**Product**
A palletizing cell with a collaborative arm. It takes filled cartons from a packing line and stacks them on pallets.

**Who needs it, and why**
- Small packing plants where people still stack by hand.
- One pallet must fill while the other is exchanged from the front.

**Work**
- Cartons 400 x 300 x 290 mm, 11 kg, nine a minute.
- Two Euro pallets, 1200 x 800 x 144 mm, on the floor. Stacks up to 2,200 mm, pallet included.
- The line delivers cartons 860 ± 10 mm above the floor.

**Place and limits**
- Floor area with both pallets: 2.6 m wide, 2.2 m deep.
- Mass without pallets and cartons: 350 kg at most.
- A hand pallet truck must be able to move the cell. Its forks are 85 mm high when lowered and 520 mm wide overall.
- Indoor, dusty, occasional splashes: IP54 for the arm.

**Supply and interfaces**
- 230 V single phase, 1.5 kW. Compressed air at 6 bar.
- Tool face to ISO 9409-1-50-4-M6, so that customers can fit other grippers.
- The arm's foot must also fit customers' stands: four M8 on a 170 mm circle.

**Safety**
- No fence as standard. Inputs for line stop, scanner and guard.
- Crushing gaps to ISO 13854.

**Volume and cost**
- 50 cells a year.
- Production cost aim: €30,000 a cell.

**Maker**
- A small machine builder.
- No tool made for a single part may cost more than €4,000.
- Two fitters build each cell.

---

**What the stack asks of the arm**

Eight cartons fill a layer. Seven layers on a pallet reach 144 + 7 x 290 = 2,174 mm.

I put the arm's column on the centre line, between the pallets and 860 mm behind the front. For the farthest carton, the last wrist's axis must then stand 1,109 mm from the column. Less the arm's sideways offset (174 mm) and its last wrist (120 mm), the shoulder-to-wrist span is 976 mm horizontally. The links give 612.7 + 571.6 = 1,184 mm.

The wrist works 239 mm above the cups, so from the first layer to the seventh it climbs from 673 to 2,413 mm. A fixed shoulder halfway up would need √(976² + 870²) = 1,307 mm, which is too far. The shoulder therefore has to rise.

**Layout: three choices**

| Choice | Taken | Alternative | Why it loses |
|---|---|---|---|
| Conveyor | crosswise behind the pallets | between the pallets, with the column behind | for the far carton, the last wrist must then reach about 1,410 mm; the arm ends at 1,316 mm |
| Height | lift with 870 mm stroke in two stages | one stage | the outer tube is only 725 mm long |
| Arm | built here, one joint design in three sizes | bought complete | it would take most of the €30,000 |

With the lift, the shoulder travels from 1,215 to 2,085 mm. The far carton needs 1,116 mm of arm in the lowest layer and 1,029 mm in the highest. The arm can pick from the belt at both ends of the lift (661 and 940 mm), so the lift need only move between layers.

**Six joints in three sizes**

Carton, gripper and tool flange with sensor come to about 13.5 kg. Link masses are estimates. Each motor's torque passes a 100:1 strain wave gear at 80%.

| Joint | Needs, N m | Motor through gear | Rated / gear's peak |
|---|---|---|---|
| Base | 38 kg m² x 2.09 rad/s / 0.3 s = 265 | 4.2 x 80 = 336 | 330 / 433 |
| Shoulder, stretched level | 13.5 x 9.81 x 1.37 = 181, plus about 125 for links | 336 | 330 / 433 |
| Elbow | 13.5 x 9.81 x 0.76 = 101, plus about 41 | 1.9 x 80 = 152 | 150 / 204 |
| Wrists | about 26 | 0.7 x 80 = 56 | 55 / 107 |

A crossed roller bearing carries each output. The motor shaft is hollow, so power and data pass from board to board inside the arm. When power fails, a pin drops between the arms of a slipping star on the motor shaft and stops the joint.

The links join by a spigot in a port, with countersunk screws under a rubber band. Lip seals and foam gaskets close the joints for IP54.

**The lift and its column**

Three octagonal aluminium tubes, 163, 148 and 133 mm across, slide on shimmed acetal pads. At full lift the pad rows are still 229 and 167 mm apart.

The stretched arm tips the column with about 300 N m. Swinging at full speed adds 31 kg m x 4.39 /s² = 136 N, which acts 0.97 m above the inner stage's lower pads: 132 N m. Over the shorter spacing that is 432 / 0.167 = 2.6 kN on a 90 x 36 mm pad, or 0.8 MPa.

One motor and one belt turn a nut on a right-hand screw and a second, left-hand screw, so both stages move equally. The Tr16x4 threads lock themselves. A safety nut follows each working nut. The gearmotor puts 6.3 N m on the screws: 2π x 6.3 x 0.33 / 0.004 = 3,270 N. I estimate 1,150 N of weight and 1,360 N of pad friction, to be tested.

**Holding the carton**

The gripper may weigh 1.5 kg, so its pieces are hollowed. Fifteen 52 mm cups work in two zones of six and nine, which alternate row by row. If the larger zone leaks, the other six cups still sit about the carton's middle. At 0.4 bar they hold 6 x 2,124 mm² x 0.04 MPa = 510 N, 4.7 times the load where vacuum lifting asks for 2. Side by side at one end, the six would let the carton hang off centre: their inner row of three would take 108 x 118 / 59 = 216 N of the 255 N that it holds, only 1.2 times the load. Check valves keep the vacuum when air or current fails. Card leaks, though, so how long a carton then hangs must be measured.

**Base, cabinet and conveyor**

A solid 20 mm steel plate under the cabinet would weigh 128 kg. I fold a 4 mm deck instead and weld tubes beneath it. The column stands in a well 42 mm deep. Its floor and the cross tubes lie 106 mm above the floor, over the truck's forks. The apron's edge lies 2 mm higher, so that the forks lift by the stronger tubes.

The cabinet is 350 mm wide and fits between the pallets. The conveyor stands on its own frame, held to the base by two M10 screws. With three cartons held at the stop, its belt needs 33 x 9.81 x (0.3 + 0.4) x 0.025 = 5.7 N m; the gearmotor gives 9.

**Processes for fifty cells**

| Pieces | Material | Process | What it asks of the shape |
|---|---|---|---|
| Base, frame | S235 | laser, fold, saw, weld | stock tube, square or mitred cuts |
| Cabinet | DC01 | laser, fold, weld, powder coat | 2 mm sheet throughout |
| Joint housings, forearm elbow | A356 | sand casting, then machining | open bores, cored ports |
| Flanges, covers, tube ends | 6061, 7075 | turning | critical seats in one chucking |
| Rotor shafts | 42CrMo4 | turning, grinding | shoulders for every seat |
| Column stages | 6063 | extrusion | one section along the length |
| Column plates | 6061 | milling | milled to each lot of tubes |
| Caps, manifold, hood | PA12 | powder sintering | no mould |
| Conveyor frame | 6063 slotted profile | sawing | T-nuts, no welding |

Die-cast housings and moulded caps would break the tool limit. Sintering needs no tool. Whether each sand pattern, and each of the three extrusion dies for the column, stays under €4,000 must be settled by quotes.

**Bought parts**

Gears, bearings, frameless motors, encoders, force sensor, lead screws, lift motor, conveyor belt and gearmotor, arm controller, drives, safety relay and two scanners.

**Cords and hoses**

An energy chain follows the middle stage, and a coil cord bridges the upper stroke. The arm draws up to 20 A at 48 V; three contacts of 8.5 A a pole carry 25.5 A as far as the elbow, before derating. Side by side they heat each other, so the 6.7 A in each must be checked against the maker's table. Two 8 mm air hoses run outside, under straps, so they can be changed without opening a joint.

**Assembly and service**

1. Weld and coat the base, then bolt the column into its well, still without its top plate.
2. Fit the controls, lower the cabinet over them and add the column's top plate.
3. Build each joint on the bench, plug it onto the link before it, and close the caps once the looms are connected.
4. Fit the gripper and hoses, then the conveyor.

Whether two fitters can lift column and cabinet into place isn't shown: both must be weighed.

The cabinet doors lift off. With the middle stage propped, a hatch in the column gives access to the lift's belt from below.

**Check against the brief**

| Target | Verdict |
|---|---|
| 11 kg carton | not shown yet: stretched level, shoulder and elbow keep only 5 to 7% for acceleration, and that on estimated link masses; the links must be weighed and, if they eat up the margin, made lighter |
| 2,200 mm stack, two pallets | met: seven layers, 2,174 mm, if each layer starts with its farthest carton |
| Nine a minute | to be tested; two 142° swings take about 3.0 s of 6.7 s, and waiting for the lift up to 2 x 11.6 / 56 = 0.4 s a carton |
| Infeed 860 ± 10 mm | met: 863 mm as drawn; for a line at 850 mm, the side beams must be set 13 mm lower in the legs' slots |
| Floor 2.6 x 2.2 m | met: 2.31 x 1.99 m, over conveyor and motor |
| 350 kg | estimated at 300 kg, to be weighed |
| Pallet truck | met for the base with cabinet and arm: opening 545 mm wide, 106 mm high; the conveyor must be unbolted, its cables disconnected, and moved by itself; the buyer must say whether two loads will do |
| 230 V, 1.5 kW | to be tested: arm 960 W, lift 400, conveyor 120 and controls 120 make 1,600 W, so the logic controller stops the arm while the lift runs; the moving arm then makes it 1,200 W, and the moving lift 640 W and what the arm draws to stand still; these are outputs, so the losses of supplies and motors must be added |
| 6 bar air | met: ejectors rated for it |
| Tool face, arm foot | met: four M6 on a 50 mm circle, with a 63 mm spigot and a 6 mm pin hole; four 9 mm holes for M8 on a 170 mm circle |
| IP54 | to be tested; a soft silicone lip on the tool flange covers the 0.5 mm slit round the force sensor, which would otherwise stay open; its drag on the sensor is to be tested |
| No fence, stop inputs | inputs met; working without a fence missed, and it depends on the risk assessment; a carton's outer corner, up to 1.4 m from the column, moves at 2.09 x 1.4 = 2.9 m/s and can injure whoever exchanges a pallet, so the cell must include a scanner on each side, to keep the arm off whichever is occupied; their places must be worked out, since from the base a full stack hides whoever stands beyond it, and so must the depth of their fields, from the arm's stopping time; whether the arm controller can limit the arm's space with a safety rating must still be checked |
| Crushing gaps | met for a hand at the column: closed, it leaves 150 mm above the roof's collar and 123 mm under the arm's connector, and a hand needs 100; an inner stage 100 mm shorter would leave only 50 and 23; missed there for a head, which needs 300, and at the arm, whose folded forearm passes the upper arm at 137 - 54 - 42.5 = 40 mm: the scanners must stop lift and arm before anyone can reach either |
| €30,000 | not costed, which must be done before release; the arm built here, sand castings, sintered parts and sawn profile serve it, the two scanners work against it |

Weak spots:
- The joints have no hard stops. With the lift part way up, the shoulder can swing the cups into a cabinet door, or the elbow into the conveyor's end stop: the arm controller's limits must bar both.
- The column's pads must be shimmed by hand.
- A full lift takes 870 / 75 = 11.6 s.
- The brake stars work near their limit, at an estimated 1,040 MPa of 1,250. They are of hardened spring steel, since plain C45 doesn't reach that. If one breaks when power fails, the arm falls: each size must be tested at full load.

The model below doesn't have the two scanners yet. They must be in it before release.

design.py (build123d, millimetres) builds the pieces and their assembly, and ends with product, the parts list, where each made piece names the folder of its shop programs. Its other words: bodies: what moves as one, the first standing still; joins: how the copies of a body hold; joints: a tree, each at 0 in the pose drawn; couples: gears, screws, belts and cables; cables: drawn only; order: each copy with the way it comes from, and how far; show: about six seconds of the product at work; beside: lies by the product; yearly: how many are made in a year; spec: the ratings, loads, sizes and flows of such a product; drives: what moves each axis; tools: tool points with their payload. Part 1 of 6:

FILE: design.py
"""Cobot box palletizer: base, cabinet, lifting column, six-axis arm, vacuum gripper and infeed conveyor."""

from dataclasses import dataclass, replace
from functools import cache
from math import acos, atan2, cos, degrees, hypot, pi, radians, sin, tan

from build123d import *


# ---------------------------------------------------------------- fasteners and fits

PITCH = {2.5: 0.45, 3: 0.5, 4: 0.7, 5: 0.8, 6: 1, 8: 1.25, 10: 1.5, 12: 1.75}
CLEARANCE = {2.5: 2.9, 3: 3.4, 4: 4.5, 5: 5.5, 6: 6.6, 8: 9, 10: 11}
CAP_HEAD = {2.5: (4.5, 2), 3: (5.5, 2.5), 4: (7, 3), 5: (8.5, 4), 6: (10, 5), 8: (13, 6), 10: (16, 8)}  # ISO 4762: head, key
BUTTON_HEAD = {3: (5.7, 1.65, 2), 4: (7.6, 2.2, 2.5), 5: (9.5, 2.75, 3), 6: (10.5, 3.3, 4)}  # ISO 7380: head, height, key
COUNTERBORE = {3: 6, 4: 8, 5: 9, 6: 11, 8: 15}
CLINCH = {4: (5.4, 7.9, 2), 6: (8.7, 11, 4)}  # self-clinching nuts: shank, body, height
WELD_NUT = (12.5, 17, 8)  # DIN 929 M10: hole for the pilot, across flats, height
SUNK_HEAD = 2.24  # ISO 10642: head over thread diameter
SUNK_BELOW = 0.3
LENGTHS = (6, 8, 10, 12, 16, 20, 25, 30, 35, 40, 45, 50, 55, 60, 70, 80)
DRILL_POINT = 140
LEAD_IN = 0.5
RACEWAY = 0.7  # its depth in a ball bearing
PILOT_PLAY, GLUE_GAP, SLIP, SEAT_PRESS, HUB_PRESS, PLASTIC_PRESS = 0.04, 0.08, 0.03, 0.01, 0.03, 0.1  # on the diameter
BONDED_JOURNAL = 0.02  # ground so far under its bearing's bore, for retaining compound
PIN_TRAVEL = 2  # a dowel that only clocks its piece stands in a radial slot, so much longer than wide
BAND_STRETCH = 0.02
BEND_R = 1  # inner bend radius over sheet thickness

# ---------------------------------------------------------------- arm


@dataclass(frozen=True)
class Size:
    """One size of joint. Z is its axis, with the cap up and the output down; its port opens along +X at z = 0."""

    name: str
    d: float  # housing
    out: float  # centre to the output seam
    port: float  # centre to the port's face
    wall: float
    blend: float  # between port and barrel
    rim: float  # height of the slanted rim on the axis
    top: float  # crown of the cap
    band: tuple  # seam band: width, thickness
    spigot: float
    seam: tuple  # seam screws: thread, count, length; locating pin
    seal: tuple  # bore, outside, width
    cross: tuple  # crossed roller bearing: bore, inner ring, outside, width
    cross_circle: float  # the screws of its outer ring
    flange: tuple  # screws: thread, circle
    gear: tuple  # catalogue size, circular spline: outside, width; length; cup
    gear_screws: tuple  # thread, circle
    boss: tuple  # flexspline boss: outside, thickness, thread, circle
    boss_pins: tuple  # its two dowels: diameter, circle
    ball: tuple  # sealed rotor bearing: name, bore, inner ring, outside, width
    stator: tuple  # outside, bore, stack, end winding
    circlip: tuple  # DIN 471: groove, thickness
    rotor_bore: float
    tube: tuple  # wire tube: outside, bore
    brake_r: float
    star_arm: float  # width of the brake star's arms, taken on the axis
    post_r: float
    board_d: float
    window: tuple  # cable window: diameter, height
    torque: tuple  # N m: motor, joint rated, joint peak
    speed: float
    amps: float  # rms in a phase, at peak torque and 80% through the gear
    kv: float  # the winding: rpm for each volt of crest between two leads
    lead_d: float  # a phase lead
    brake_spring: float  # N; the star then slips at three times what arm and payload drive back through the gear
    grams: tuple  # gear, crossed roller bearing, motor

    r = property(lambda j: j.d / 2)
    inner_r = property(lambda j: j.r - j.wall)
    play = property(lambda j: 0.08 if j.spigot > 80 else 0.06)
    band_bore = property(lambda j: round((j.d - 2 * j.band[1]) * (1 - BAND_STRETCH)))
    spigot_bore = property(lambda j: j.spigot - 4 * j.seam[0])
    mouth_z = property(lambda j: -j.out + 1 + j.seal[2])
    cross_z = property(lambda j: j.mouth_z + j.cross[3])
    spline_z = property(lambda j: j.cover_z - j.gear[2])
    cover_z = property(lambda j: j.cross_z + j.gear[3])
    front_z = property(lambda j: j.cover_z + 2.5)
    cover_top = property(lambda j: j.front_z + j.ball[4])
    stack_z = property(lambda j: j.cover_top + 1 + j.stator[3])
    seat_z = property(lambda j: j.stack_z + j.stator[2] + 0.5)
    star_z = property(lambda j: j.seat_z + j.stator[3] + 1)
    deck_z = property(lambda j: j.star_z + STAR_T + 3)
    rear_z = property(lambda j: j.deck_z + 0.8)
    deck_top = property(lambda j: j.deck_z + PLATE_T)
    hub_top = property(lambda j: j.rear_z + j.ball[4] + PRELOAD_T + 1.5)
    ring_z = property(lambda j: (j.hub_top + 0.5, j.hub_top + 1 + RING_T))
    ring_d = property(lambda j: j.ball[3] + 6)
    spacers = property(lambda j: (15 if j.heavy else 12, 8))  # under and over the drive board
    board_z = property(lambda j: j.deck_top + j.spacers[0])
    boss_z = property(lambda j: j.board_z + BOARD_T + j.spacers[1])
    plate_r = property(lambda j: (j.stator[0] / 2 + j.inner_r) / 2)
    heavy = property(lambda j: j.amps > CONTACT_AMPS)
    bus_wires = property(lambda j: 3 if j.heavy else 2)  # wires and contacts to a pole: 25.5 A for the arm's 20, 17 A for the wrists' 13.5
    shaft_bore = property(lambda j: j.tube[0] + 1.5)
    tube_seat = property(lambda j: j.tube[0] - 1)
    journals = property(lambda j: (j.ball[1] + SEAT_PRESS, j.ball[1] - BONDED_JOURNAL))  # front, rear
    ring_seat = property(lambda j: j.ball[1] - 1)
    pilot_top = property(lambda j: j.cross_z + 3)
    brake_seat = property(lambda j: j.ball[1] + 3)
    clamp_circle = property(lambda j: j.ball[3] + 10)
    port_depth = property(lambda j: j.band[0] + 0.5)
    seam_z = property(lambda j: (1 - j.band[0]) / 2)
    dish_z = property(lambda j: -j.out + j.seam_z + j.seam[0] / 2 + 1)


LARGE = Size("Base", d=150, out=82, port=94, wall=4, blend=11, rim=60, top=95, band=(14, 3), spigot=132, seam=(5, 8, 16, 4),
             seal=(120, 138, 6), cross=(26, 96, 126, 24), cross_circle=112, flange=(8, 76), gear=(32, 110, 14, 40, 82), gear_screws=(5, 100), boss=(52, 6, 8, 40), boss_pins=(5, 45),
             ball=(6805, 25, 28.8, 37, 7), stator=(129, 80, 20, 7), circlip=(26.6, 1.5), rotor_bore=38, tube=(18, 15),
             brake_r=44, star_arm=13, post_r=58, board_d=132, window=(25, 45), torque=(4.2, 330, 433), speed=120, amps=22, kv=47, lead_d=2.4, brake_spring=900, grams=(890, 1500, 1250))
MEDIUM = Size("Elbow", d=112, out=66, port=72, wall=3.5, blend=8, rim=43, top=70, band=(12, 2.5), spigot=97, seam=(4, 8, 12, 3),
              seal=(90, 104, 5), cross=(20, 60, 85, 18.5), cross_circle=75, flange=(6, 42), gear=(25, 85, 10, 33, 64), gear_screws=(4, 75), boss=(40, 5, 6, 30), boss_pins=(4, 34),
              ball=(6804, 20, 23.8, 32, 7), stator=(90, 56, 14, 5), circlip=(22, 1.2), rotor_bore=30, tube=(14, 11),
              brake_r=33, star_arm=9, post_r=42, board_d=100, window=(20, 33), torque=(1.9, 150, 204), speed=180, amps=15, kv=68, lead_d=2, brake_spring=550, grams=(420, 480, 520))
SMALL = Size("Wrist", d=90, out=55, port=64.9, wall=3, blend=9, rim=35, top=61, band=(10, 2), spigot=78, seam=(3, 6, 10, 2.5),
             seal=(72, 80, 4), cross=(16, 48, 70, 16.5), cross_circle=62, flange=(5, 32), gear=(20, 70, 7.5, 29, 51), gear_screws=(3, 62), boss=(32, 4, 5, 24), boss_pins=(3, 27),
             ball=(6803, 17, 19.9, 26, 5), stator=(72, 44, 10, 3.5), circlip=(19, 1.2), rotor_bore=25, tube=(12, 9),
             brake_r=26, star_arm=7, post_r=33, board_d=80, window=(15, 26), torque=(0.7, 55, 107), speed=180, amps=8, kv=69, lead_d=1.8, brake_spring=170, grams=(260, 290, 230))
SIZES = (LARGE, MEDIUM, SMALL)
SMALL_LONG = replace(SMALL, port=80.2)  # wrist 2 has the longer port

RATIO = 100
CONTACT_AMPS = 8.5  # what a Micro-Fit contact bears
RIM_SLANT = 15
SEAM_GAP, SLIDE_RING_T, PORT_LEDGE = 0.8, 0.5, 4  # an output's spigot stops on the ledge, and so sets the gap
GASKET_T, GASKET_GAP, CAP_WALL, CAP_FLOOR = 2, 1.35, 2.5, 2
WASHERS = {"Nylon washer M3": (3.2, 7, 0.5), "Washer M5": (5.3, 10, 1), "Wide washer M4": (4.3, 12, 1)}  # bore, outside, thickness
GEAR_SCREWS, OUTPUT_SCREWS = 12, 8  # all of class 12.9; the flexspline has as many as the output flange
CLAMP_T, CLAMP_NIP, CLAMP_SCREW, CLAMP_SCREWS = 1.5, 0.1, (3, 6), 4  # the ring over the rotor's locating bearing, which stands proud by the nip
STAR_T, STAR_TEETH, SPRING_H, PLATE_T, RING_T, BOARD_T = 1.5, 4, 3, 5, 2.5, 1.6
STAR_TIP, STAR_FILLET = (2, 2.5), 6  # an arm's tip: width, reach beyond the pin's axis
PRELOAD_T, TUBE_BUSH_L, STATOR_SCREW, STATOR_FLAT = 1, 10, (5, 10), 0.5
POST_ANGLE, PLATE_ANGLE, BRAKE_ANGLE, HEAD_ANGLE, MOTOR_ANGLE = 60, 90, 120, 240, 270
SOLENOID, BRAKE_STROKE = (13, 21, 8, 0.75), 2.5  # diameter, height, thread, pitch
HEAD_SCREWS = (5.5, 7)  # beyond the encoder rings, and to each side
BRAKE_LEAD = 5
SOCKET_PEG = (3, 4.6, 4.7)  # Micro-Fit 3.0: peg hole, its place behind the mouth, and the pitch of two
NOTCH = (16, 13)  # cable ways past rear plate and board: width, depth

SHOULDER_H, UPPER_ARM, FOREARM, ELBOW_OFFSET, WRIST_TO_FLANGE = 180.7, 612.7, 571.6, 137, 116.6
FOOT_H = SHOULDER_H - LARGE.out
FOOT_D, FOOT_RIM, FOOT_CIRCLE, FOOT_LUG, FOOT_PIN, FOOT_PIN_DEPTH = 190, 24, 170, 12, 8, 9
FOOT_GLAND = (-35, 13, 16)  # bearing, height, thread
UPPER_TUBE, FORE_TUBE = (108, 3), (85, 2.5)  # outside, wall
TUBE_BORED = 1  # on the diameter, where flare and collar are bonded in
FLARE_H, FORE_FLARE_H, COLLAR_H, TUBE_SOCKET = 30, 22, 10, 25
ELBOW_PORTS, ELBOW_BEND = (ELBOW_OFFSET - MEDIUM.out, 71), 58
UPPER_TUBE_L = UPPER_ARM - LARGE.port - FLARE_H - MEDIUM.port - COLLAR_H
FORE_TUBE_L = FOREARM - ELBOW_PORTS[1] - FORE_FLARE_H - SMALL.port - COLLAR_H
STRAP, BUCKLE, HOSE_D = (18, 2.5), (24, 14, 4), 8
UPPER_STRAPS, FORE_STRAPS = (200, 502), (150, 470)
TOOL_L = WRIST_TO_FLANGE - SMALL.out
ISO_SPIGOT, ISO_RECESS, ISO_CIRCLE, ISO_PIN, ISO_STEP = 63, 31.5, 50, 6, 6.5  # ISO 9409-1-50-4-M6
TOOL_ROOM, TOOL_SOCKET_Z, TOOL_WALL, TOOL_SEAM = 40, 30, 4, (12, 0.5)  # the seam under the sensor mount: depth, gap
SENSOR, SENSOR_FLANGE, SENSOR_SCREWS = (56, 22, 44), (74, 5, 65), 6  # force sensor and its flange: outside, height, screw circle

SWING, LEAN, BEND, GRIPPER_TURN, LIFTED = -53, 12, 66.5, -2, 150

# ---------------------------------------------------------------- gripper

# With an 11 kg carton the gripper may weigh 1.5 kg, so every piece of it is hollowed.
ADAPTER = (92, 36, 72)  # outside, height, screw circle
ADAPTER_ROOM, ADAPTER_WEB, ADAPTER_POCKETS = 62, 7, (12, 77, 26)  # bore from below; web above it; drillings: diameter, circle, depth
POST = (84, 18, 3)  # diameter, height above the hood, wall
HOOD = (305, 175, 52, 2)  # length, width, height, wall
HOOD_R, HOOD_EDGE = 22, 7
GRIPPER_OFFSET = 72
VENTS = (10, 23.5, 6, 34, 50)  # count, pitch, width, length, slant
CUP_PITCH, CUP_ROWS, CUP_D, CUP_H = (59, 56), (5, 3), 52, 34
MANIFOLD = (292, 162, 14)
MANIFOLD_Z = -(POST[1] + HOOD[2]) + 12  # its underside, below the adapter
GALLERY, GALLERY_Y, BAY = (10, 4), 72, (44, 67)  # vacuum passages: width, height; their links along both edges; pockets between them
BAY_FLOOR, JUNCTION = 2.5, (20, 20, 26)
EJECTOR = (20, 50, 23)
EJECTOR_X, EJECTOR_Y = (58, 82), 12
HOOD_SCREWS = (266, 56)
LIMITER, SWITCH_BOSS = (9, 12, 1.5), 8  # aluminium sleeves round the post's screws: outside, flange, its thickness
CUP_THREAD, INSERT = 8, (9, 8)  # the cups screw into brass inserts: outside, length
EJECTOR_RING, RING_GROOVE = (7, 1.5), (6.2, 10.3, 1.15)  # O-ring: bore, cord; its groove: inside, outside, depth

# ---------------------------------------------------------------- base

BASE_W, BASE_L, DECK_Z, DECK_T = 625, 1300, 160, 4
SKIRT_Z, SKIRT_W, APRON_Z = 30, 40, 108  # the apron's edge lies over the tubes' undersides, which the forks so meet first
BEAM = (1000, 100, 40)
BEAM_Y = BASE_L - BEAM[1]
POST_W, PAD_T, TUBE_WALL, TUBE_R = 40, 10, 3, 5
FRONT_FOOT = (BASE_W / 2 - 23, 26)
POST_L = DECK_Z - BEAM[2] - SKIRT_Z - PAD_T
SOLE = (32, 3)
MEMBER, MEMBER_L, MEMBER_Y = 50, 604, 280  # cross member
WELL, SEAT_T, BEARER_WALL = (272, 240), 12, 4  # the column stands in a well between two bearers: width, length
FORK_Z = DECK_Z - DECK_T - MEMBER  # cross member, bearers and seat lie level, over a pallet truck's 85 high forks
WELL_Z = FORK_Z + SEAT_T
FRAME_X, FRAME_Y, RAIL = (-105, 1130), (1330, 1930), (60, 40)
LINK_X, LINK_D = (-20, 400), 30  # bolts between base and rear frame
LEG_SLEEVE, LINK_SLEEVE = (14, 2.5), (16, 2.5)  # crush sleeves in the rails: outside, wall
GUSSET = (340, 60)  # length, run of its slanted end
PALLET, PALLET_GAP = (800, 1200, 144), 5
PALLET_SENSOR, BEAM_HOLE_X, BEAM_HOLE = (420, 138, 41), 100, 16
PALLET_STOP, PALLET_STOP_X = (30, 28, 8), 32  # one to each side of a sensor, and 4 proud of its face
BOX, BOX_X = (400, 300, 290), (170, 577)

# ---------------------------------------------------------------- cabinet, by the inside of its sheet

SHEET = 2
CAB_X, CAB_FRONT, CAB_REAR, CAB_TOP = 173, 17, 1298, 863
KNEE_Z, RIDGE_Y, CAB_CHAMFER, BAND_Z = 759, 226, 21, 788
SLOPE = degrees(atan2(CAB_TOP - KNEE_Z, RIDGE_Y - CAB_FRONT))
SEAM_Y = RIDGE_Y + CAB_CHAMFER * tan(radians(SLOPE / 2))
DOOR_Y, DOOR_L, DOOR_Z = 764, 1062, (162, 786)
OPENING, OPENING_Z, FRAME_TOP, SILL_W = 1010, (200, 755), 815, 34
SILL_BOLTS, SILL_BOLT_X = (-400, 0, 400), 151
STIFFENER_Y, STIFFENER = 250, 22
PULL, PULL_Y, PULL_Z, LOCK_Z, LOCK_D = (88, 28), 420, 700, 733, 19
LOCK_L, CAM_PLAY, TOE_PLAY = 16, 0.4, 2.5
SCREEN, SCREEN_CUT, SCREEN_DEPTH, GLASS = (262, 176), (246, 160), 30, (222, 134)
BUTTON_HOLE, LAMP_Z, STOP_Y = 22.5, 728, 272
STRIP, STRIP_X, STRIP_Z = (20, 420, 5), 117, 442
COLLAR, COLLAR_SCREWS, COLLAR_BACK = (220, 260, 5), (190, 230), 20
HOSE_HOLE = (-62, 108, 26)  # from the column's axis, and its diameter
CONTROLLER, CONTROLLER_Y, CONTROLLER_FEET = (254, 460, 449), 440, (200, 484)
BACK_X, BACK_Y, BACK, BACK_BOLTS = -50, 1120, (280, 600, 40), 130  # back plate: width, height, foot
BACK_FLANGE, BACK_TAB, BACK_STUDS = (60, 25), 30, (246, 46)  # its side flanges: depth at foot and top; their tabs; the studs: apart, behind
DIN_L, DIN_Z, DIN_SCREWS, SECOND_CONTACTOR = 260, (530, 400), 240, -40
DRIVE_AT, AIR_AT, EARTH_AT, CLIP_AT, UNIT_EARS = (-80, 190), (55, 190), (120, 60), (-20, 570), 186  # on the back plate
DECK_EARTH, REAR_EARTH, DOOR_EARTH, MAINS_EARTH = (85, 1190), (110, 300), (470, 250), (95, 570)
FAN, FAN_Z, ISOLATOR_AT = 92, (260, 740), (135, 680)  # on the rear panel
INLETS = ((135, 570), (-37, 400), (130, 420), (145, 480), (112, 460), (112, 380), (116, 760))  # mains, air, inverter, Ethernet, inverter's signals, safety inputs: all clear of the conveyor's leg

# ---------------------------------------------------------------- column, closed

COLUMN_Y, STROKE = 860, 870
STAGES, STAGE_WALL, STAGE_CHAMFER = (163, 148, 133), 5, 22
STAGE_Z = ((WELL_Z + 15, 858), (WELL_Z + 36, 863), (WELL_Z + 103, 1020))  # the inner stage leaves room for a hand between roof collar and arm connector
STAGE_GAP = (STAGES[0] - STAGES[1]) / 2 - STAGE_WALL
GROOVE_X = 19
PLUG_PLAY, PLUG_SCREW_X = 0.3, 41  # each lot of plates is milled to this play in the bores of its lot of extrusions, as measured
PLUGS = (18, 24, 20, 28)  # foot, drive, nut and top plate, inside their stages
FOOT_PLATE, FOOT_BOLTS = 230, 200
TOP_T, RIM_HOLES = 14, 12  # the holes in the rim lie so many degrees to each side
TOP_OPENING = 100  # under the arm's foot
CONNECTOR = (25, 80, 20, 24)  # outside, length; its thread, and the length of that
HOSE_EYE = (20, 10, 4)  # length, width, wall
GUIDE, GUIDE_T, GUIDE_PLAY, PEG_X, PEG_D, PEG_END = (90, 36), 1.65, 0.05, 37, 8, 20  # at full lift the rows of pads are still 229 and 167 apart
SHIM_T = round(STAGE_GAP - GUIDE_T - GUIDE_PLAY, 1)
WIPER_T = 6
MOTOR_AT, SCREW_A, SCREW_B = (0, -26.6), (-30, 30), (30, 30)  # for a belt of 335
MOTOR_SHIFT, MOTOR_FLOOR = 1, 6  # its play either way, to tension the belt; the floor of its pocket
ARM_CABLE_D, MOTOR_CABLE_D = 9.5, 7  # the arm's cord has 3 x 2.5 mm2 and a screened pair
CABLE_WAY, CABLE_POCKET = (-45.5, -19), (22, 21, -39)  # where the cords rise; their pocket in the drive plate: width, depth, end
CHAIN_D, CHAIN_BORE, CHAIN_R, CHAIN_Z, CHAIN_LUG = 26, 20, 65, 180, (50, 45, 5)  # energy chain
CHAIN_ELBOW, CHAIN_THREAD, ELBOW_RISE = (30, 44, 48), 25, 15  # outside, reach, rise; its thread; its height on the drive plate
COIL_AT, COIL_R, COIL_TURNS, COIL_TUBE, COIL_TUBE_TOP = (0, -20.5), 3 * ARM_CABLE_D, 30, (75, 2), 860  # the arm's coil cord and its guide
BRIDGE, BRIDGE_WALL, BRIDGE_SCREWS = (115, 30, 223), 2.5, (92, 44)
CUP_DEPTH, CUP_WALL, CUP_ROOM = 24, 2, 82  # the coil tube's cup, and the room that the nut plate leaves round it
HATCH, HATCH_Z, HATCH_COVER, HATCH_SCREWS, GREASE_PORT = (64, 170), 270, (90, 196, 1.5), (76, 176), (24, 250, 12)
LEAD_SCREW, LEAD, SCREW_END = 16, 4, 12  # Tr16x4, and its turned ends
LIFT_PITCH, PULLEY_Z, PULLEY_HUB = 5, (-22, -5), 8  # HTD 5M, under the drive plate
PULLEYS = {"Motor pulley": (24, 14, 28, 5), "Nut pulley": (32, 30, 44, 8), "Screw pulley": (32, SCREW_END, 38, 4)}  # teeth, bore, hub, key
SAFETY_NUT, WEAR_GAP, DOG = (24, 11), 1, (5, 2.5)  # outside, length; its dogs: width, depth
SCREW_FOOT, FOOT_HUB, FOOT_SCREWS, FOOT_CROSS_PIN = (48, 6, 36), (24, 13), 3, (5, 22)  # flange: outside, thickness, screw circle; hub: outside, length
NUT_BEARING, SCREW_BEARING = (30, 35, 42, 10), (SCREW_END, 18, 32, 16)  # bore, inner ring, outside, width
NUT_RING, SCREW_RING = (28.6, 33.5, 1.3), (11.5, 16, 1)  # retaining rings: groove, outside, thickness
GEARMOTOR, MOTOR_SHAFT = (60, 205, 40, 52), (14, 35)  # frame, length, pilot, screw circle; diameter, length from the face
FLANGE_NUT, NUT_CIRCLE, NUT_PLATE_Y = (48, 30), 38, 7  # its flange: outside, across flats
LIMIT_Y, LIMIT_DEPTH, OVERRUN = -22, 4.7, 4  # the limit sensors face unbroken wall, and see its lower edge so far before each stop
ARM_Z = STAGE_Z[2][1] + TOP_T + LIFTED

# ---------------------------------------------------------------- conveyor

PROFILE, SLOT, LIP, SLOT_DEPTH, CORE, CORE_THREAD = 40, 8, 4, 12.5, 6.8, 24  # 40 x 40 with 8 mm slots
LEG_X, LEG_Y, LEG_TOP = (62, 830), (1370, 1890), 965
BELT_Y, SPAN = sum(LEG_Y) / 2, LEG_Y[1] - LEG_Y[0] - PROFILE
SIDE_X, SIDE_Z = (-70, 1115), 835
GUIDE_X, GUIDE_Z = (-125, 1185), 892
BRACE_Z, LONG_BRACE_Y, END_STOP_X, END_STOP_Y = 540, 1700, -50, (1300, 1870)
SHAFT_X, SHAFT_D, SPROCKET_D, SPROCKET_Y = (-100, 1145), 20, 44.8, (-140, 0, 140)
SHAFT_BEARING, SPROCKET_PIN = (12, 17.1, 28, 8), (5, 40)
SHAFT_SHOULDER = 15  # bears on the inner ring alone, clear of the seal
KEY, KEY_L, KEY_HEIGHT, KEY_DEPTH = 4, 20, {4: 4, 5: 5, 8: 7}, {4: 2.5, 5: 3, 8: 4}  # DIN 6885 A: width, length; by its width, its height and its depth in the shaft
BELT_W, BELT_T, BELT_PITCH = 386, 6, 25.4
KNUCKLES = (12, 32, 10)  # the gaps between a row's hinge knuckles: count, pitch, width
NOSE, NOSE_HOLES, NOSE_CAP_T = (105, 44, 10), (55, 85), 1.5
TENSION, TENSION_X, JACK = 16, 115, (5, 25, 12)  # block: length, place; its jack screw: thread, length, height
NIP_GUARD, NIP_SCREWS = (29, 40, 36.5), (-60, 60)  # bore, length, screw circle
LANE, SIDE_GUIDE, SIDE_GUIDE_X, ROLLER_PITCH = BOX[1] + 6, (36, 12), (-25, 900, GUIDE_X[1]), 14  # height, thickness; its start, and both ends of its lead-in
HOLDER_X, HOLDER, HOLDER_SLOT = (10, 400, 740), (30, 4), (-35, 5)  # the side guides' holders: width, thickness; their slots set the lane from 236 to 316
BED_X, BED_FLANGE, BED_SCREWS = (-60, 1105), 36, (-500, 0, 500)
SKIRT, SKIRT_SCREWS = (1170, 70, 1.5), (-500, 0, 500)
BRACKET_X, BRACKET, BRACKET_FOOT = (182, 925), (36, 5), (52, 24, 30)  # width, thickness; its foot: width, height, screws apart
SENSOR_X, SENSOR_Z = 237, 948
CORNER = (35, 28, 5, 20)  # corner bracket: leg, width, thickness, hole
MOTOR_CASE, MOTOR_RIBS, COWL = (92, 90, 240), 24, (98, 70)  # the conveyor motor: diameter, both ends from the shaft; its fan cowl: diameter, length
INVERTER, INVERTER_X = (190, 100, 110), 375
HANGER, HANGER_X = 330, 305

# ---------------------------------------------------------------- sketches and hole features


def half_section(*corners):
    """A sketch in the XZ plane through corners (r, z), to revolve about Z. A third number chamfers its corner."""
    points = []
    for k, (r, z, *chamfer) in enumerate(corners):
        here = Vector(r, z)
        neighbours = (corners[k - 1], corners[(k + 1) % len(corners)])
        points += [here + (Vector(*n[:2]) - here).normalized() * chamfer[0] for n in neighbours] if chamfer else [here]
    with BuildSketch(Plane.XZ) as sketch:
        Polygon(*points, align=None)
    return sketch.sketch


def ring(bore, outside, z0, z1, chamfer=None):
    """The half section of a plain ring, or of a disc if it has no bore."""
    edge = (chamfer,) if chamfer else ()
    inner = edge if bore else ()
    return half_section((bore / 2, z0, *inner), (outside / 2, z0, *edge), (outside / 2, z1, *edge), (bore / 2, z1, *inner))


def bent_section(plane, t, *corners):
    """The section of a sheet that is folded at the corners of its middle line."""
    with BuildLine() as middle:
        FilletPolyline(*corners, radius=(BEND_R + 0.5) * t)
    runs = middle.wire().order_edges()
    side = lambda e, u, s: e @ u + (e % u).cross(Vector(0, 0, s * t / 2))
    with BuildSketch(plane) as sketch:
        with BuildLine():
            for s in (1, -1):
                for e in runs:
                    if e.geom_type == GeomType.LINE:
                        Line(side(e, 0, s), side(e, 1, s))
                    else:
                        ThreePointArc(side(e, 0, s), side(e, 0.5, s), side(e, 1, s))
            for e, u in ((runs[0], 0), (runs[-1], 1)):
                Line(side(e, u, 1), side(e, u, -1))
        make_face()
    return sketch.sketch


def fold(t, inside, *panels):
    """Adds a folded sheet. Each panel is a list of corners on its inner face, and shares two with the next; `inside` lies within the fold."""
    panels = [[Vector(p) for p in panel] for panel in panels]
    normals = [Face(Wire.make_polygon(panel)).normal_at() for panel in panels]
    normals = [n if n.dot(panel[0] - Vector(inside)) > 0 else -n for n, panel in zip(normals, panels)]
    trimmed, radius, bends = [list(panel) for panel in panels], BEND_R * t, []
    for k in range(len(panels) - 1):
        a, b = [p for p in panels[k] if p in panels[k + 1]]
        along, angle = (b - a).normalized(), normals[k].get_angle(normals[k + 1])
        setback, ends = radius * tan(radians(angle / 2)), []
        for m in (k, k + 1):
            for p in (a, b):
                i = panels[m].index(p)
                away = next(q for q in (panels[m][i - 1], panels[m][(i + 1) % len(panels[m])]) if q not in (a, b)) - p
                trimmed[m][i] = p + away * (setback / away.cross(along).length)
                ends.append(trimmed[m][i])
        low, high = max((p - a).dot(along) for p in ends[::2]), min((p - a).dot(along) for p in ends[1::2])
        start = ends[0] - along * (ends[0] - a).dot(along)
        strip = [start + along * u + normals[k] * v for u, v in ((low, 0), (high, 0), (high, t), (low, t))]
        bends.append(Solid.revolve(Face(Wire.make_polygon(strip)), angle, Axis(start - normals[k] * radius, normals[k].cross(normals[k + 1]))))
    add([Solid.extrude(Face(Wire.make_polygon(panel)), n * t) for panel, n in zip(trimmed, normals)] + bends)


def sink(*outline):
    """Cuts a hole of this outline (diameter, depth) down from each current location."""
    points = [(0, 0, -outline[0][1]), *((d / 2, 0, -depth) for d, depth in outline)]
    points += [(0, 0, -outline[-1][1])] if outline[-1][0] else []
    add(Solid.revolve(Face(Wire.make_polygon(points)), 360, Axis.Z), mode=Mode.SUBTRACT)


def hole(d, depth):
    sink((d, 0), (d, depth))


def cross_hole(d, depth):
    """A hole into a round wall."""
    sink((d, -1), (d, depth))


def blind(d, depth, core):
    """A blind hole that is tapped or reamed to `depth`; the drill goes further and leaves its point."""
    end = depth + max(3 * (d - core), 1)
    sink((d, 0), (d, depth), (core, depth), (core, end), (0, end + core / 2 / tan(radians(DRILL_POINT / 2))))


def tapped(m, engaged):
    """A blind thread for a screw that goes in so far."""
    blind(m, engaged + 2 * PITCH[m], round(m - PITCH[m], 1))


def dowelled(d, depth):
    blind(d, depth, d - 0.2)


def dowel_slot(d, place):
    """The outline of a slot for a dowel at this place on a bolt circle."""
    with BuildSketch(Plane(place)) as slot:
        SlotOverall(d + PILOT_PLAY + PIN_TRAVEL, d + PILOT_PLAY)
    return slot.sketch


def counterbored(m, depth, head):
    sink((COUNTERBORE[m], 0), (COUNTERBORE[m], head), (CLEARANCE[m], head), (CLEARANCE[m], depth))


def countersunk(m, depth):
    mouth = SUNK_HEAD * m + 2 * SUNK_BELOW
    sink((mouth + 0.4, -0.2), (CLEARANCE[m], (mouth - CLEARANCE[m]) / 2), (CLEARANCE[m], depth))


def length_for(grip, m, engaged=1.4):
    """The stock length of a screw that passes `grip` and then goes so many diameters into its thread."""
    return next(n for n in LENGTHS if n >= grip + engaged * m)


DOWN = Rot(180, 0, 0)
UP = (Align.CENTER, Align.CENTER, Align.MIN)


def circle_of(d, count, z, start=0, down=False):
    """Places on a bolt circle, facing up or down."""
    return [Rot(0, 0, start + 360 * k / count) * Pos(d / 2, 0, z) * (DOWN if down else Pos()) for k in range(count)]


def grid_of(x, y, z, down=False):
    """Places at the corners of a rectangle, facing up or down."""
    return [Pos(u * x / 2, v * y / 2, z) * (DOWN if down else Pos()) for u in (-1, 1) for v in (-1, 1)]


def radial(angle, r, z):
    """A place on a round wall, facing out."""
    return Rot(0, 0, angle) * Pos(r, 0, z) * Rot(0, 90, 0)


def facing(at, way, x):
    return Plane(at, x_dir=x, z_dir=way).location


# ---------------------------------------------------------------- standard parts


def key_socket(z, key, depth):
    with BuildSketch(Plane.XY.offset(z)) as socket:
        RegularPolygon(key / 2, 6, major_radius=False)
    extrude(socket.sketch, -depth, mode=Mode.SUBTRACT)


@cache
def make_cap_screw(m, length):
    head, key = CAP_HEAD[m]
    with BuildPart() as part:
        revolve(half_section((0, -length), (m / 2, -length, min(0.12 * m, 0.6)), (m / 2, 0), (head / 2, 0), (head / 2, m, 0.08 * m), (0, m)), Axis.Z)
        key_socket(m, key, 0.55 * m)
    return part.part


@cache
def make_button_screw(m, length):
    head, height, key = BUTTON_HEAD[m]
    with BuildPart() as part:
        revolve(half_section((0, -length), (m / 2, -length, 0.5), (m / 2, 0), (head / 2, 0), (head / 2, 0.15 * height), (0.42 * head, 0.55 * height), (0.26 * head, height), (0, height)), Axis.Z)
        key_socket(height, key, 0.6 * height)
    return part.part


@cache
def make_countersunk_screw(m, length):
    head = SUNK_HEAD * m
    with BuildPart() as part:
        revolve(half_section((0, -length), (m / 2, -length, 0.1 * m), (m / 2, (m - head) / 2), (head / 2, 0), (0, 0)), Axis.Z)
        key_socket(0, 0.62 * m, 0.4 * m)
    return part.part


@cache
def make_dowel(d, length):
    with BuildPart() as part:
        revolve(ring(0, d, 0, length, 0.1 * d), Axis.Z)
    return part.part


@cache
def make_washer(bore, outside, t):
    with BuildPart() as part:
        revolve(ring(bore, outside, 0, t), Axis.Z)
    return part.part


def circlip(groove, outside, z, t):
    with BuildPart() as part:
        revolve(ring(groove, outside, z, z + t), Axis.Z)
        with Locations((groove / 2, 0, z)):
            Box(12, 3, 4, mode=Mode.SUBTRACT)
    return part.part


@cache
def make_set_screw(m, length):
    with BuildPart() as part:
        revolve(ring(0, m, -length, 0, 0.12 * m), Axis.Z)
        key_socket(0, m / 2, m / 2)
    return part.part


@cache
def make_grommet(d, panel):
    """In a hole of diameter d, in a panel whose face is z = 0."""
    r, lip = d / 2, 1.8
    with BuildPart() as part:
        revolve(half_section((r - 2.5, -panel - lip, 0.5), (r + lip, -panel - lip, 0.5), (r + lip, -panel), (r, -panel), (r, 0), (r + lip, 0), (r + lip, lip, 0.5), (r - 2.5, lip, 0.5)), Axis.Z)
    return part.part


def hexagon(across, z0, z1):
    with BuildSketch(Plane.XY.offset(z0)) as flats:
        RegularPolygon(across / 2, 6, major_radius=False)
    extrude(flats.sketch, z1 - z0)


@cache
def make_nut(m, across, height):
    with BuildPart() as part:
        hexagon(across, 0, height)
        Hole(m / 2)
    return part.part


@cache
def make_weld_nut():
    pilot, across, height = WELD_NUT
    with BuildPart() as part:
        add(make_nut(10, across, height))
        revolve(ring(10, pilot - 0.1, -1, 0), Axis.Z)
    return part.part


@cache
def make_clinch_nut(m):
    shank, body, height = CLINCH[m]
    with BuildPart() as part:
        revolve(half_section((m / 2, -0.9), (shank / 2, -0.9), (shank / 2, 0), (body / 2, 0), (body / 2, height), (m / 2, height)), Axis.Z)
    return part.part


@cache
def make_gland(m):
    with BuildPart() as part:
        revolve(half_section((0, -8), (m / 2, -8), (m / 2, 0), (m / 2 + 2, 4), (m / 2 + 2, m + 4, 2), (0, m + 4)), Axis.Z)
        hexagon(m + 3, 0, 4)
        Hole(m / 2 - 2)
    return part.part


@cache
def make_inner_ring(bore, split, outside, width):
    """Its raceway is drawn as a vee"""
    r, middle = split / 2, width / 2
    with BuildPart() as part:
        revolve(half_section((bore / 2, 0, 0.3), (r, 0, 0.3), (r, middle - RACEWAY), (r - RACEWAY, middle), (r, middle + RACEWAY), (r, width, 0.3), (bore / 2, width, 0.3)), Axis.Z)
    return part.part


@cache
def make_outer_ring(bore, split, outside, width):
    """With its balls and seals."""
    r, rim, middle = split / 2 + 0.05, outside / 2 - 1.8, width / 2
    with BuildPart() as part:
        revolve(half_section((r, 0.2), (rim, 0.2), (rim, 0), (outside / 2, 0, 0.3), (outside / 2, width, 0.3), (rim, width), (rim, width - 0.2), (r, width - 0.2),
                             (r, middle + RACEWAY), (r - RACEWAY, middle), (r, middle - RACEWAY)), Axis.Z)
    return part.part


# ---------------------------------------------------------------- seams
# Every seam is a port that takes a spigot. A pin in the spigot finds a slot in the port, countersunk screws go through both, and a rubber band covers them.


def seam_places(j, r):
    """The screws of a seam whose face is z = 0, at radius r."""
    return [radial(360 * (k + 0.5) / j.seam[1], r, j.seam_z) for k in range(j.seam[1])]


def pin_place(j, r):
    return radial(360 / j.seam[1], r, j.seam_z)


def pin_slot(j):
    """The outline of the slot in a port's face, and its depth."""
    with BuildSketch() as slot:
        with Locations(Rot(0, 0, 360 / j.seam[1]) * Pos((j.spigot / 2 + j.r - j.band[1]) / 2, 0)):
            Rectangle(j.r - j.band[1] - j.spigot / 2 + 8, j.seam[3] + 0.1)
    return slot.sketch, j.seam[3] / 2 + 0.5 - j.seam_z


def port_face(reach):
    return Pos(reach, 0, 0) * Rot(0, 90, 0)


def cut_port(j, face):
    width, seat = j.band[0], j.r - j.band[1]
    with Locations(face):
        add(Solid.revolve(half_section((seat, -width), (j.r + 8, -width), (j.r + 8, 0), (seat, 0)).face(), 360, Axis.Z), mode=Mode.SUBTRACT)
        sink((j.spigot + 2 * LEAD_IN, 0), (j.spigot, LEAD_IN), (j.spigot, j.port_depth))
    through = seat - j.spigot / 2 + 1
    with Locations([face * p for p in seam_places(j, seat)]):
        countersunk(j.seam[0], through)
    outline, depth = pin_slot(j)
    extrude(face * outline, -depth, mode=Mode.SUBTRACT)


def drill_spigot(j, face):
    through = (j.spigot - j.spigot_bore) / 2 + 1
    with Locations([face * p for p in seam_places(j, j.spigot / 2)]):
        cross_hole(j.seam[0], through)
    with Locations(face * pin_place(j, j.spigot / 2)):
        cross_hole(j.seam[3], through)


@cache
def make_seam_band(j):
    """With its bore as cut; it is stretched onto its seat."""
    with BuildPart() as part:
        revolve(ring(j.band_bore, j.d, -j.band[0], 0), Axis.Z)
    return part.part


@cache
def make_slide_ring(j):
    """Lies in a moving seam, between housing and band."""
    with BuildPart() as part:
        revolve(ring(j.seal[0] + 0.4, j.d - 1, 0, SLIDE_RING_T), Axis.Z)
    return part.part


# ---------------------------------------------------------------- joint: housing and cap


def rim_plane(j, above=0):
    return (Plane.XY.offset(j.rim).rotated((0, -RIM_SLANT, 0))).offset(above)


def crease(part):
    """The edges where a port meets its barrel."""
    return part.edges().filter_by(lambda e: e.geom_type not in (GeomType.LINE, GeomType.CIRCLE))


@cache
def housing_body(j):
    """Barrel and port, blended, and longer than the housing at all three ends."""
    with BuildPart() as part:
        Cylinder(j.r, 2 * j.d, rotation=(0, 0, 180))
        with BuildSketch(Plane.YZ):
            with Locations(Rot(0, 0, 90)):
                Circle(j.r - 1)
        extrude(amount=j.d)
        fillet(crease(part), j.blend)
    return part.part


@cache
def port_room(j):
    """The cored room behind the port, round the barrel's wall."""
    with BuildPart() as part:
        with BuildSketch(Plane.YZ.offset(round(0.74 * j.r))):
            Circle(j.spigot / 2 - PORT_LEDGE)
        extrude(amount=j.d)
        Cylinder(j.r + 0.5, j.d, rotation=(0, 0, 180), mode=Mode.SUBTRACT)
    return part.part


def housing_bore(j):
    """From the output end: seats of seal and crossed roller bearing, web, seats of gear, stator and rear plate."""
    web, lead = j.gear[4] / 2 + 1.5, LEAD_IN
    seal, cross, gear, stator = j.seal[1] / 2, j.cross[2] / 2, j.gear[1] / 2, j.stator[0] / 2
    winding = [(gear, j.cover_top, lead), (stator - 1.5, j.cover_top), (stator - 1.5, j.stack_z)] if stator - gear > 2 else [(gear, j.stack_z)]
    return [(seal + lead, SEAM_GAP - j.out), (seal, SEAM_GAP - j.out + lead), (seal, j.mouth_z), (cross, j.mouth_z, lead), (cross, j.cross_z), (web, j.cross_z),
            (web, j.spline_z), (gear, j.spline_z), *winding, (stator, j.stack_z), (stator, j.seat_z, lead), (j.inner_r, j.seat_z), (j.inner_r, j.top)]


def gear_holes(j, z):
    return circle_of(j.gear_screws[1], GEAR_SCREWS, z, 180 / GEAR_SCREWS)


def gear_screw(j):
    m = j.gear_screws[0]
    return length_for(j.cover_top - m - j.spline_z, m, 1.5)


def cross_holes(j, z):
    return circle_of(j.cross_circle, GEAR_SCREWS, z, down=True)


def cross_grip(j):
    """From the sunk heads in the output bearing's outer ring to the housing's web."""
    return j.cross[3] - j.gear_screws[0] - 1


def cross_screw(j):
    return length_for(cross_grip(j), j.gear_screws[0], 1.5)


def stator_screw(j, r):
    """It is reached through the port."""
    return radial(0, r, j.stack_z + j.stator[2] / 2)


def plate_holes(j, z):
    return circle_of(2 * j.plate_r, 3, z, PLATE_ANGLE)


def posts(j, z):
    return circle_of(2 * j.post_r, 3, z, POST_ANGLE)


def plate_screw(j):
    return length_for(j.deck_top - j.seat_z, 3)


@cache
def make_housing(j):
    with BuildPart() as part:
        add(housing_body(j))
        split(bisect_by=Plane.XY.offset(SEAM_GAP - j.out))
        split(bisect_by=Plane.YZ.offset(j.port), keep=Keep.BOTTOM)
        split(bisect_by=rim_plane(j), keep=Keep.BOTTOM)
        add(port_room(j), mode=Mode.SUBTRACT)
        revolve(half_section((0, SEAM_GAP - j.out), *housing_bore(j), (0, j.top)), Axis.Z, mode=Mode.SUBTRACT)
        cut_port(j, port_face(j.port))
        with Locations(radial(0, j.r + 1, j.window[1])):
            hole(j.window[0], j.wall + 3)
        m = j.gear_screws[0]
        with Locations(gear_holes(j, j.spline_z)):
            tapped(m, gear_screw(j) - j.cover_top + m + j.spline_z)
        with Locations(cross_holes(j, j.cross_z)):
            tapped(m, cross_screw(j) - cross_grip(j))
        with Locations(stator_screw(j, j.r + 0.5)):
            cross_hole(STATOR_SCREW[0], j.r + 1.5 - j.stator[0] / 2)
        with Locations(plate_holes(j, j.seat_z)):
            tapped(3, plate_screw(j) - j.deck_top + j.seat_z)
    return part.part


def make_wrist_2_housing():
    return make_housing(SMALL_LONG)


def cap_dome(j, wall):
    """The cap's half section, less a wall: straight side, round shoulder, shallow crown."""
    r, top, shoulder, crown = j.r - wall, j.top - wall, 0.16 * j.d - 4 - 0.6 * wall, 0.02 * j.d
    with BuildSketch(Plane.XZ) as sketch:
        with BuildLine():
            Polyline((0, top), (0, 0), (r, 0), (r, top - crown))
            TangentArc((0, top), (r, top - crown), tangent=(1, 0))
        make_face()
        fillet(sketch.vertices().group_by(Axis.X)[-1].sort_by(Axis.Y)[-1], shoulder)
    return sketch.sketch


@cache
def make_cap(j):
    with BuildPart() as part:
        revolve(cap_dome(j, 0), Axis.Z)
        with BuildSketch(rim_plane(j)):
            Ellipse((j.r + 1) / cos(radians(RIM_SLANT)), j.r + 1)
        extrude(amount=GASKET_GAP + 3, dir=(0, 0, 1))
        revolve(cap_dome(j, CAP_WALL), Axis.Z, mode=Mode.SUBTRACT)
        split(bisect_by=rim_plane(j, GASKET_GAP))
        with BuildPart():
            with Locations(posts(j, j.boss_z)):
                Cylinder(5.5, j.top, align=UP)
            revolve(cap_dome(j, CAP_WALL / 2), Axis.Z, mode=Mode.INTERSECT)
        with Locations(posts(j, j.top)):
            sink((7.5, 0), (7.5, j.top - j.boss_z - CAP_FLOOR), (CLEARANCE[3], j.top - j.boss_z - CAP_FLOOR), (CLEARANCE[3], j.top - j.boss_z))
    return part.part


@cache
def make_cap_gasket(j):
    """At its free thickness; the cap squeezes it by a third."""
    with BuildPart() as part:
        with BuildSketch():
            Ellipse((j.r + 0.5) / cos(radians(RIM_SLANT)), j.r + 0.5)
            Ellipse((j.inner_r + 0.4) / cos(radians(RIM_SLANT)), j.inner_r + 0.4, mode=Mode.SUBTRACT)
        extrude(amount=GASKET_T)
    return part.part


# ---------------------------------------------------------------- joint: output and gear, all


def flange_holes(j, z):
    return circle_of(j.flange[1], OUTPUT_SCREWS, z, down=True)


def boss_holes(j, z):
    return circle_of(j.boss[3], OUTPUT_SCREWS, z, 180 / OUTPUT_SCREWS)


def boss_pins(j, z):
    return circle_of(j.boss_pins[1], 2, z)


def flange_screw(j):
    return length_for(j.mouth_z - j.dish_z, j.flange[0], 1.2)


def boss_screw(j):
    return length_for(j.boss[1], j.boss[2], 1.2)


def tube_z(j):
    return j.pilot_top - 1.5 * j.tube[0]


@cache
def make_output_flange(j):
    """One pilot centres both the bearing's inner ring and the flexspline. The spigot's end seats on the floor of its port."""
    spigot, end, collar = (j.spigot - j.play) / 2, -j.out - j.port_depth, j.mouth_z - 0.5
    pilot, tip = (j.cross[0] - SLIP) / 2, j.pilot_top
    with BuildPart() as part:
        revolve(half_section((j.spigot_bore / 2, j.dish_z), (j.spigot_bore / 2, end), (spigot, end, LEAD_IN), (spigot, -j.out), (j.seal[0] / 2, -j.out),
                             (j.seal[0] / 2, collar, LEAD_IN), (j.cross[1] / 2, collar), (j.cross[1] / 2, j.mouth_z), (pilot, j.mouth_z), (pilot, tip, LEAD_IN),
                             (j.tube[0] / 2, tip, 0.3), (j.tube[0] / 2, tube_z(j)), (j.tube[1] / 2, tube_z(j)), (j.tube[1] / 2, j.dish_z, LEAD_IN)), Axis.Z)
        with Locations(flange_holes(j, j.dish_z)):
            hole(CLEARANCE[j.flange[0]], j.mouth_z - j.dish_z)
        drill_spigot(j, Pos(0, 0, -j.out))
    return part.part


@cache
def make_wire_tube(j):
    """Bonded into the output flange; its far end runs in the rotor shaft's bush, right under the output's encoder ring. Its hard coat adds 0.025 to each diameter."""
    r, seat, top = (j.tube[0] - 2 * SLIP) / 2, (j.tube_seat + SEAT_PRESS) / 2, j.ring_z[1] + RING_T
    with BuildPart() as part:
        revolve(half_section((j.tube[1] / 2, tube_z(j)), (r, tube_z(j), 0.3), (r, j.ring_z[1]), (seat, j.ring_z[1]), (seat, top, 0.2), (j.tube[1] / 2, top)), Axis.Z)
    return part.part


@cache
def make_tube_bush(j):
    top = j.ring_z[0] + RING_T
    with BuildPart() as part:
        revolve(ring(j.tube[0], j.tube[0] + 2, top - TUBE_BUSH_L, top, 0.3), Axis.Z)
    return part.part


@cache
def make_v_ring(j):
    """Grips the wire tube; its lip bears on the rotor shaft's end, and keeps the gear's grease out of the shaft."""
    r, z = j.tube[0] / 2 - 0.3, j.spline_z
    with BuildPart() as part:
        revolve(half_section((r, z - 4.5), (r + 2.4, z - 4.5), (r + 3.2, z - 2.2), (r + 1.1, z - 2.2), (r + 2.2, z + 0.2), (r + 1.4, z + 0.2), (r, z - 2.2)), Axis.Z)
    return part.part


@cache
def make_cable_bush(j):
    """Keeps the twisting wires off the flange's edge."""
    bore, r, z = j.tube[1] / 2 - 0.7, j.tube[1] / 2 + 0.1, j.dish_z
    with BuildPart() as part:
        revolve(half_section((bore, z - 1, 0.5), (r + 2, z - 1), (r + 2, z), (r, z), (r, z + 10, 0.4), (bore, z + 10)), Axis.Z)
    return part.part

@cache
def make_lip_seal(j):
    bore, outside, z0 = j.seal[0] / 2, j.seal[1] / 2, j.mouth_z - j.seal[2]
    with BuildPart() as part:
        revolve(half_section((bore, z0), (outside, z0), (outside, j.mouth_z, LEAD_IN), (outside - 1.5, j.mouth_z), (outside - 1.5, z0 + 1.2), (bore + 1.2, z0 + 1.2),
                             (bore + 1.2, j.mouth_z - 1.2), (bore, j.mouth_z - 1.2)), Axis.Z)
    return part.part


def output_threads(j):
    """The tapped holes of the crossed roller bearing's inner ring, by turns from its two faces, and 3 or more inside its raceway. Each is (thread, places, depth)."""
    sides = ((j.flange[0], flange_holes(j, j.mouth_z), flange_screw(j) - j.mouth_z + j.dish_z), (j.boss[2], boss_holes(j, j.cross_z), boss_screw(j) - j.boss[1]))
    return [(m, places, engaged + 1.5 * PITCH[m]) for m, places, engaged in sides]


def tap_all(threads):
    for m, places, depth in threads:
        with Locations(places):
            hole(m, depth)


@cache
def make_output_inner_ring(j):
    r, middle = j.cross[1] / 2, j.mouth_z + j.cross[3] / 2
    with BuildPart() as part:
        revolve(half_section((j.cross[0] / 2, j.mouth_z, LEAD_IN), (r, j.mouth_z), (r, middle - 2.5), (r - 2.5, middle), (r, middle + 2.5), (r, j.cross_z), (j.cross[0] / 2, j.cross_z)), Axis.Z)
        tap_all(output_threads(j))
        with Locations(boss_pins(j, j.cross_z)):
            hole(j.boss_pins[0], j.boss[1] + 1)
    return part.part


@cache
def make_output_outer_ring(j):
    """With its rollers, which run in the inner ring's vee."""
    r, middle, low = j.cross[1] / 2 + 0.05, j.mouth_z + j.cross[3] / 2, j.mouth_z + 0.5
    with BuildPart() as part:
        revolve(half_section((r, low), (j.cross[2] / 2, low), (j.cross[2] / 2, j.cross_z, LEAD_IN), (r + 1.5, j.cross_z), (r, j.cross_z - 1),
                             (r, middle + 2.5), (r - 2.5, middle), (r, middle - 2.5)), Axis.Z)
        with Locations(cross_holes(j, low)):
            counterbored(j.gear_screws[0], j.cross_z - low, j.cross_z - cross_grip(j) - low)
    return part.part


@cache
def make_flexspline(j):
    """Its eight screws hold 620, 250 and 145 N m by friction, a quarter to a half over the joints' peaks; the dowels take a crash."""
    r, z, boss = j.gear[4] / 2, j.cross_z, j.boss[0] / 2
    with BuildPart() as part:
        revolve(half_section((j.cross[0] / 2, z), (boss, z), (boss, z + 1.5), (r, z + 1.5, 0.8), (r, j.cover_z), (r - 0.8, j.cover_z), (r - 0.8, z + 2.3, 0.4),
                             (boss, z + 2.3), (boss, z + j.boss[1]), (j.cross[0] / 2, z + j.boss[1])), Axis.Z)
        with Locations(boss_holes(j, z + j.boss[1])):
            hole(CLEARANCE[j.boss[2]], j.boss[1])
        with Locations(boss_pins(j, z + j.boss[1])):
            hole(j.boss_pins[0], j.boss[1])
    return part.part


@cache
def make_circular_spline(j):
    with BuildPart() as part:
        revolve(ring(j.gear[4] + 0.1, j.gear[1] - SLIP, j.spline_z, j.cover_z, LEAD_IN), Axis.Z)
        with Locations(gear_holes(j, j.cover_z)):
            hole(CLEARANCE[j.gear_screws[0]], j.gear[2])
    return part.part


@cache
def make_wave_generator(j):
    bore, hub, r = (j.ball[1] + SEAT_PRESS - HUB_PRESS) / 2, j.ball[2] / 2, j.gear[4] / 2 - 0.85
    with BuildPart() as part:
        revolve(half_section((bore, j.spline_z), (r, j.spline_z, LEAD_IN), (r, j.cover_z), (r - 6, j.cover_z), (r - 6, j.spline_z + 3), (hub + 2, j.spline_z + 3),
                             (hub + 2, j.cover_z), (hub, j.cover_z), (hub, j.front_z), (bore, j.front_z, 0.3)), Axis.Z)
    return part.part


def clamp_ring_holes(j, z):
    return circle_of(j.clamp_circle, CLAMP_SCREWS, z)


@cache
def make_gear_cover(j):
    """Holds the rotor shaft's locating bearing, and with that bearing's seals shuts in the gear's grease."""
    r, relief, seat, m = (j.gear[1] - SLIP) / 2, j.gear[4] / 2 + 1, (j.ball[3] - SEAT_PRESS) / 2, j.gear_screws[0]
    top = j.cover_top - CLAMP_NIP
    with BuildPart() as part:
        revolve(half_section((relief, j.cover_z + 1), (relief, j.cover_z), (r, j.cover_z, LEAD_IN), (r, top), (seat, top, LEAD_IN), (seat, j.front_z),
                             (seat - 1.5, j.front_z), (seat - 1.5, j.cover_z + 1)), Axis.Z)
        with Locations(gear_holes(j, j.cover_top)):
            counterbored(m, j.cover_top - j.cover_z, m)
        tap_all([(CLAMP_SCREW[0], clamp_ring_holes(j, top), top - j.cover_z)])
    return part.part


@cache
def make_bearing_clamp(j):
    """Presses the locating bearing's outer ring onto the gear cover's shoulder, against the thrust of the back-driven wave generator."""
    with BuildPart() as part:
        with BuildSketch(Plane.XY.offset(j.cover_top)):
            Circle(j.clamp_circle / 2 + 4)
            Circle(j.ball[3] / 2 - 1.5, mode=Mode.SUBTRACT)
            with Locations(clamp_ring_holes(j, 0)):
                Circle(CLEARANCE[CLAMP_SCREW[0]] / 2, mode=Mode.SUBTRACT)
        extrude(amount=CLAMP_T)
    return part.part


# ---------------------------------------------------------------- joint: motor, brake, encoders and board, all


@cache
def make_stator(j):
    """A slip fit with heat paste, held by a set screw on its flat: it comes out for work on the gear."""
    outside, bore, stack, winding = j.stator
    with BuildPart() as part:
        revolve(ring(bore, outside - j.play, j.stack_z, j.stack_z + stack, LEAD_IN), Axis.Z)
        with Locations(stator_screw(j, outside / 2 - STATOR_FLAT)):
            Box(stack, outside, 2, align=UP, mode=Mode.SUBTRACT)
        revolve(ring(bore + 3, outside - 5, j.stack_z - winding, j.stack_z + stack + winding, 1.5), Axis.Z)
    return part.part


@cache
def make_rotor(j):
    bore, r, z0, z1 = (j.rotor_bore + GLUE_GAP) / 2, j.stator[1] / 2 - 0.5, j.stack_z, j.stack_z + j.stator[2]
    with BuildPart() as part:
        revolve(half_section((bore, z0, LEAD_IN), (r, z0), (r, z1), (r - 5, z1), (r - 5, z0 + 4), (bore + 2, z0 + 4), (bore + 2, z1), (bore, z1)), Axis.Z)
    return part.part


def snap_z(j):
    return j.star_z + STAR_T


@cache
def make_rotor_shaft(j, stock=0):
    """Its journals are ground, the front one to k5 and the rear one to a slip fit; `stock` is what the lathe leaves on them."""
    bore, seat, rotor, top = j.shaft_bore / 2, (j.brake_seat - 0.05) / 2, j.rotor_bore / 2, j.ring_z[0] + RING_T
    front, rear = ((d + stock) / 2 for d in j.journals)
    groove, wide, shoulder = j.circlip[0] / 2, j.circlip[1] + 0.1, j.star_z - SPRING_H
    ring_seat, bush = (j.ring_seat - SLIP) / 2, (j.tube[0] + 2 - SEAT_PRESS) / 2
    with BuildPart() as part:
        revolve(half_section((bore, j.spline_z), (front, j.spline_z, LEAD_IN), (front, j.cover_top), (seat, j.cover_top), (seat, j.stack_z - 2),
                             (rotor + 1.5, j.stack_z - 2), (rotor + 1.5, j.stack_z), (rotor, j.stack_z), (rotor, shoulder, LEAD_IN), (seat, shoulder),
                             (seat, snap_z(j)), (groove, snap_z(j)), (groove, snap_z(j) + wide), (seat, snap_z(j) + wide),
                             (seat, j.rear_z), (rear, j.rear_z), (rear, j.ring_z[0]), (ring_seat, j.ring_z[0]), (ring_seat, top, 0.2),
                             (bush, top), (bush, top - TUBE_BUSH_L), (bore, top - TUBE_BUSH_L)), Axis.Z)
    return part.part
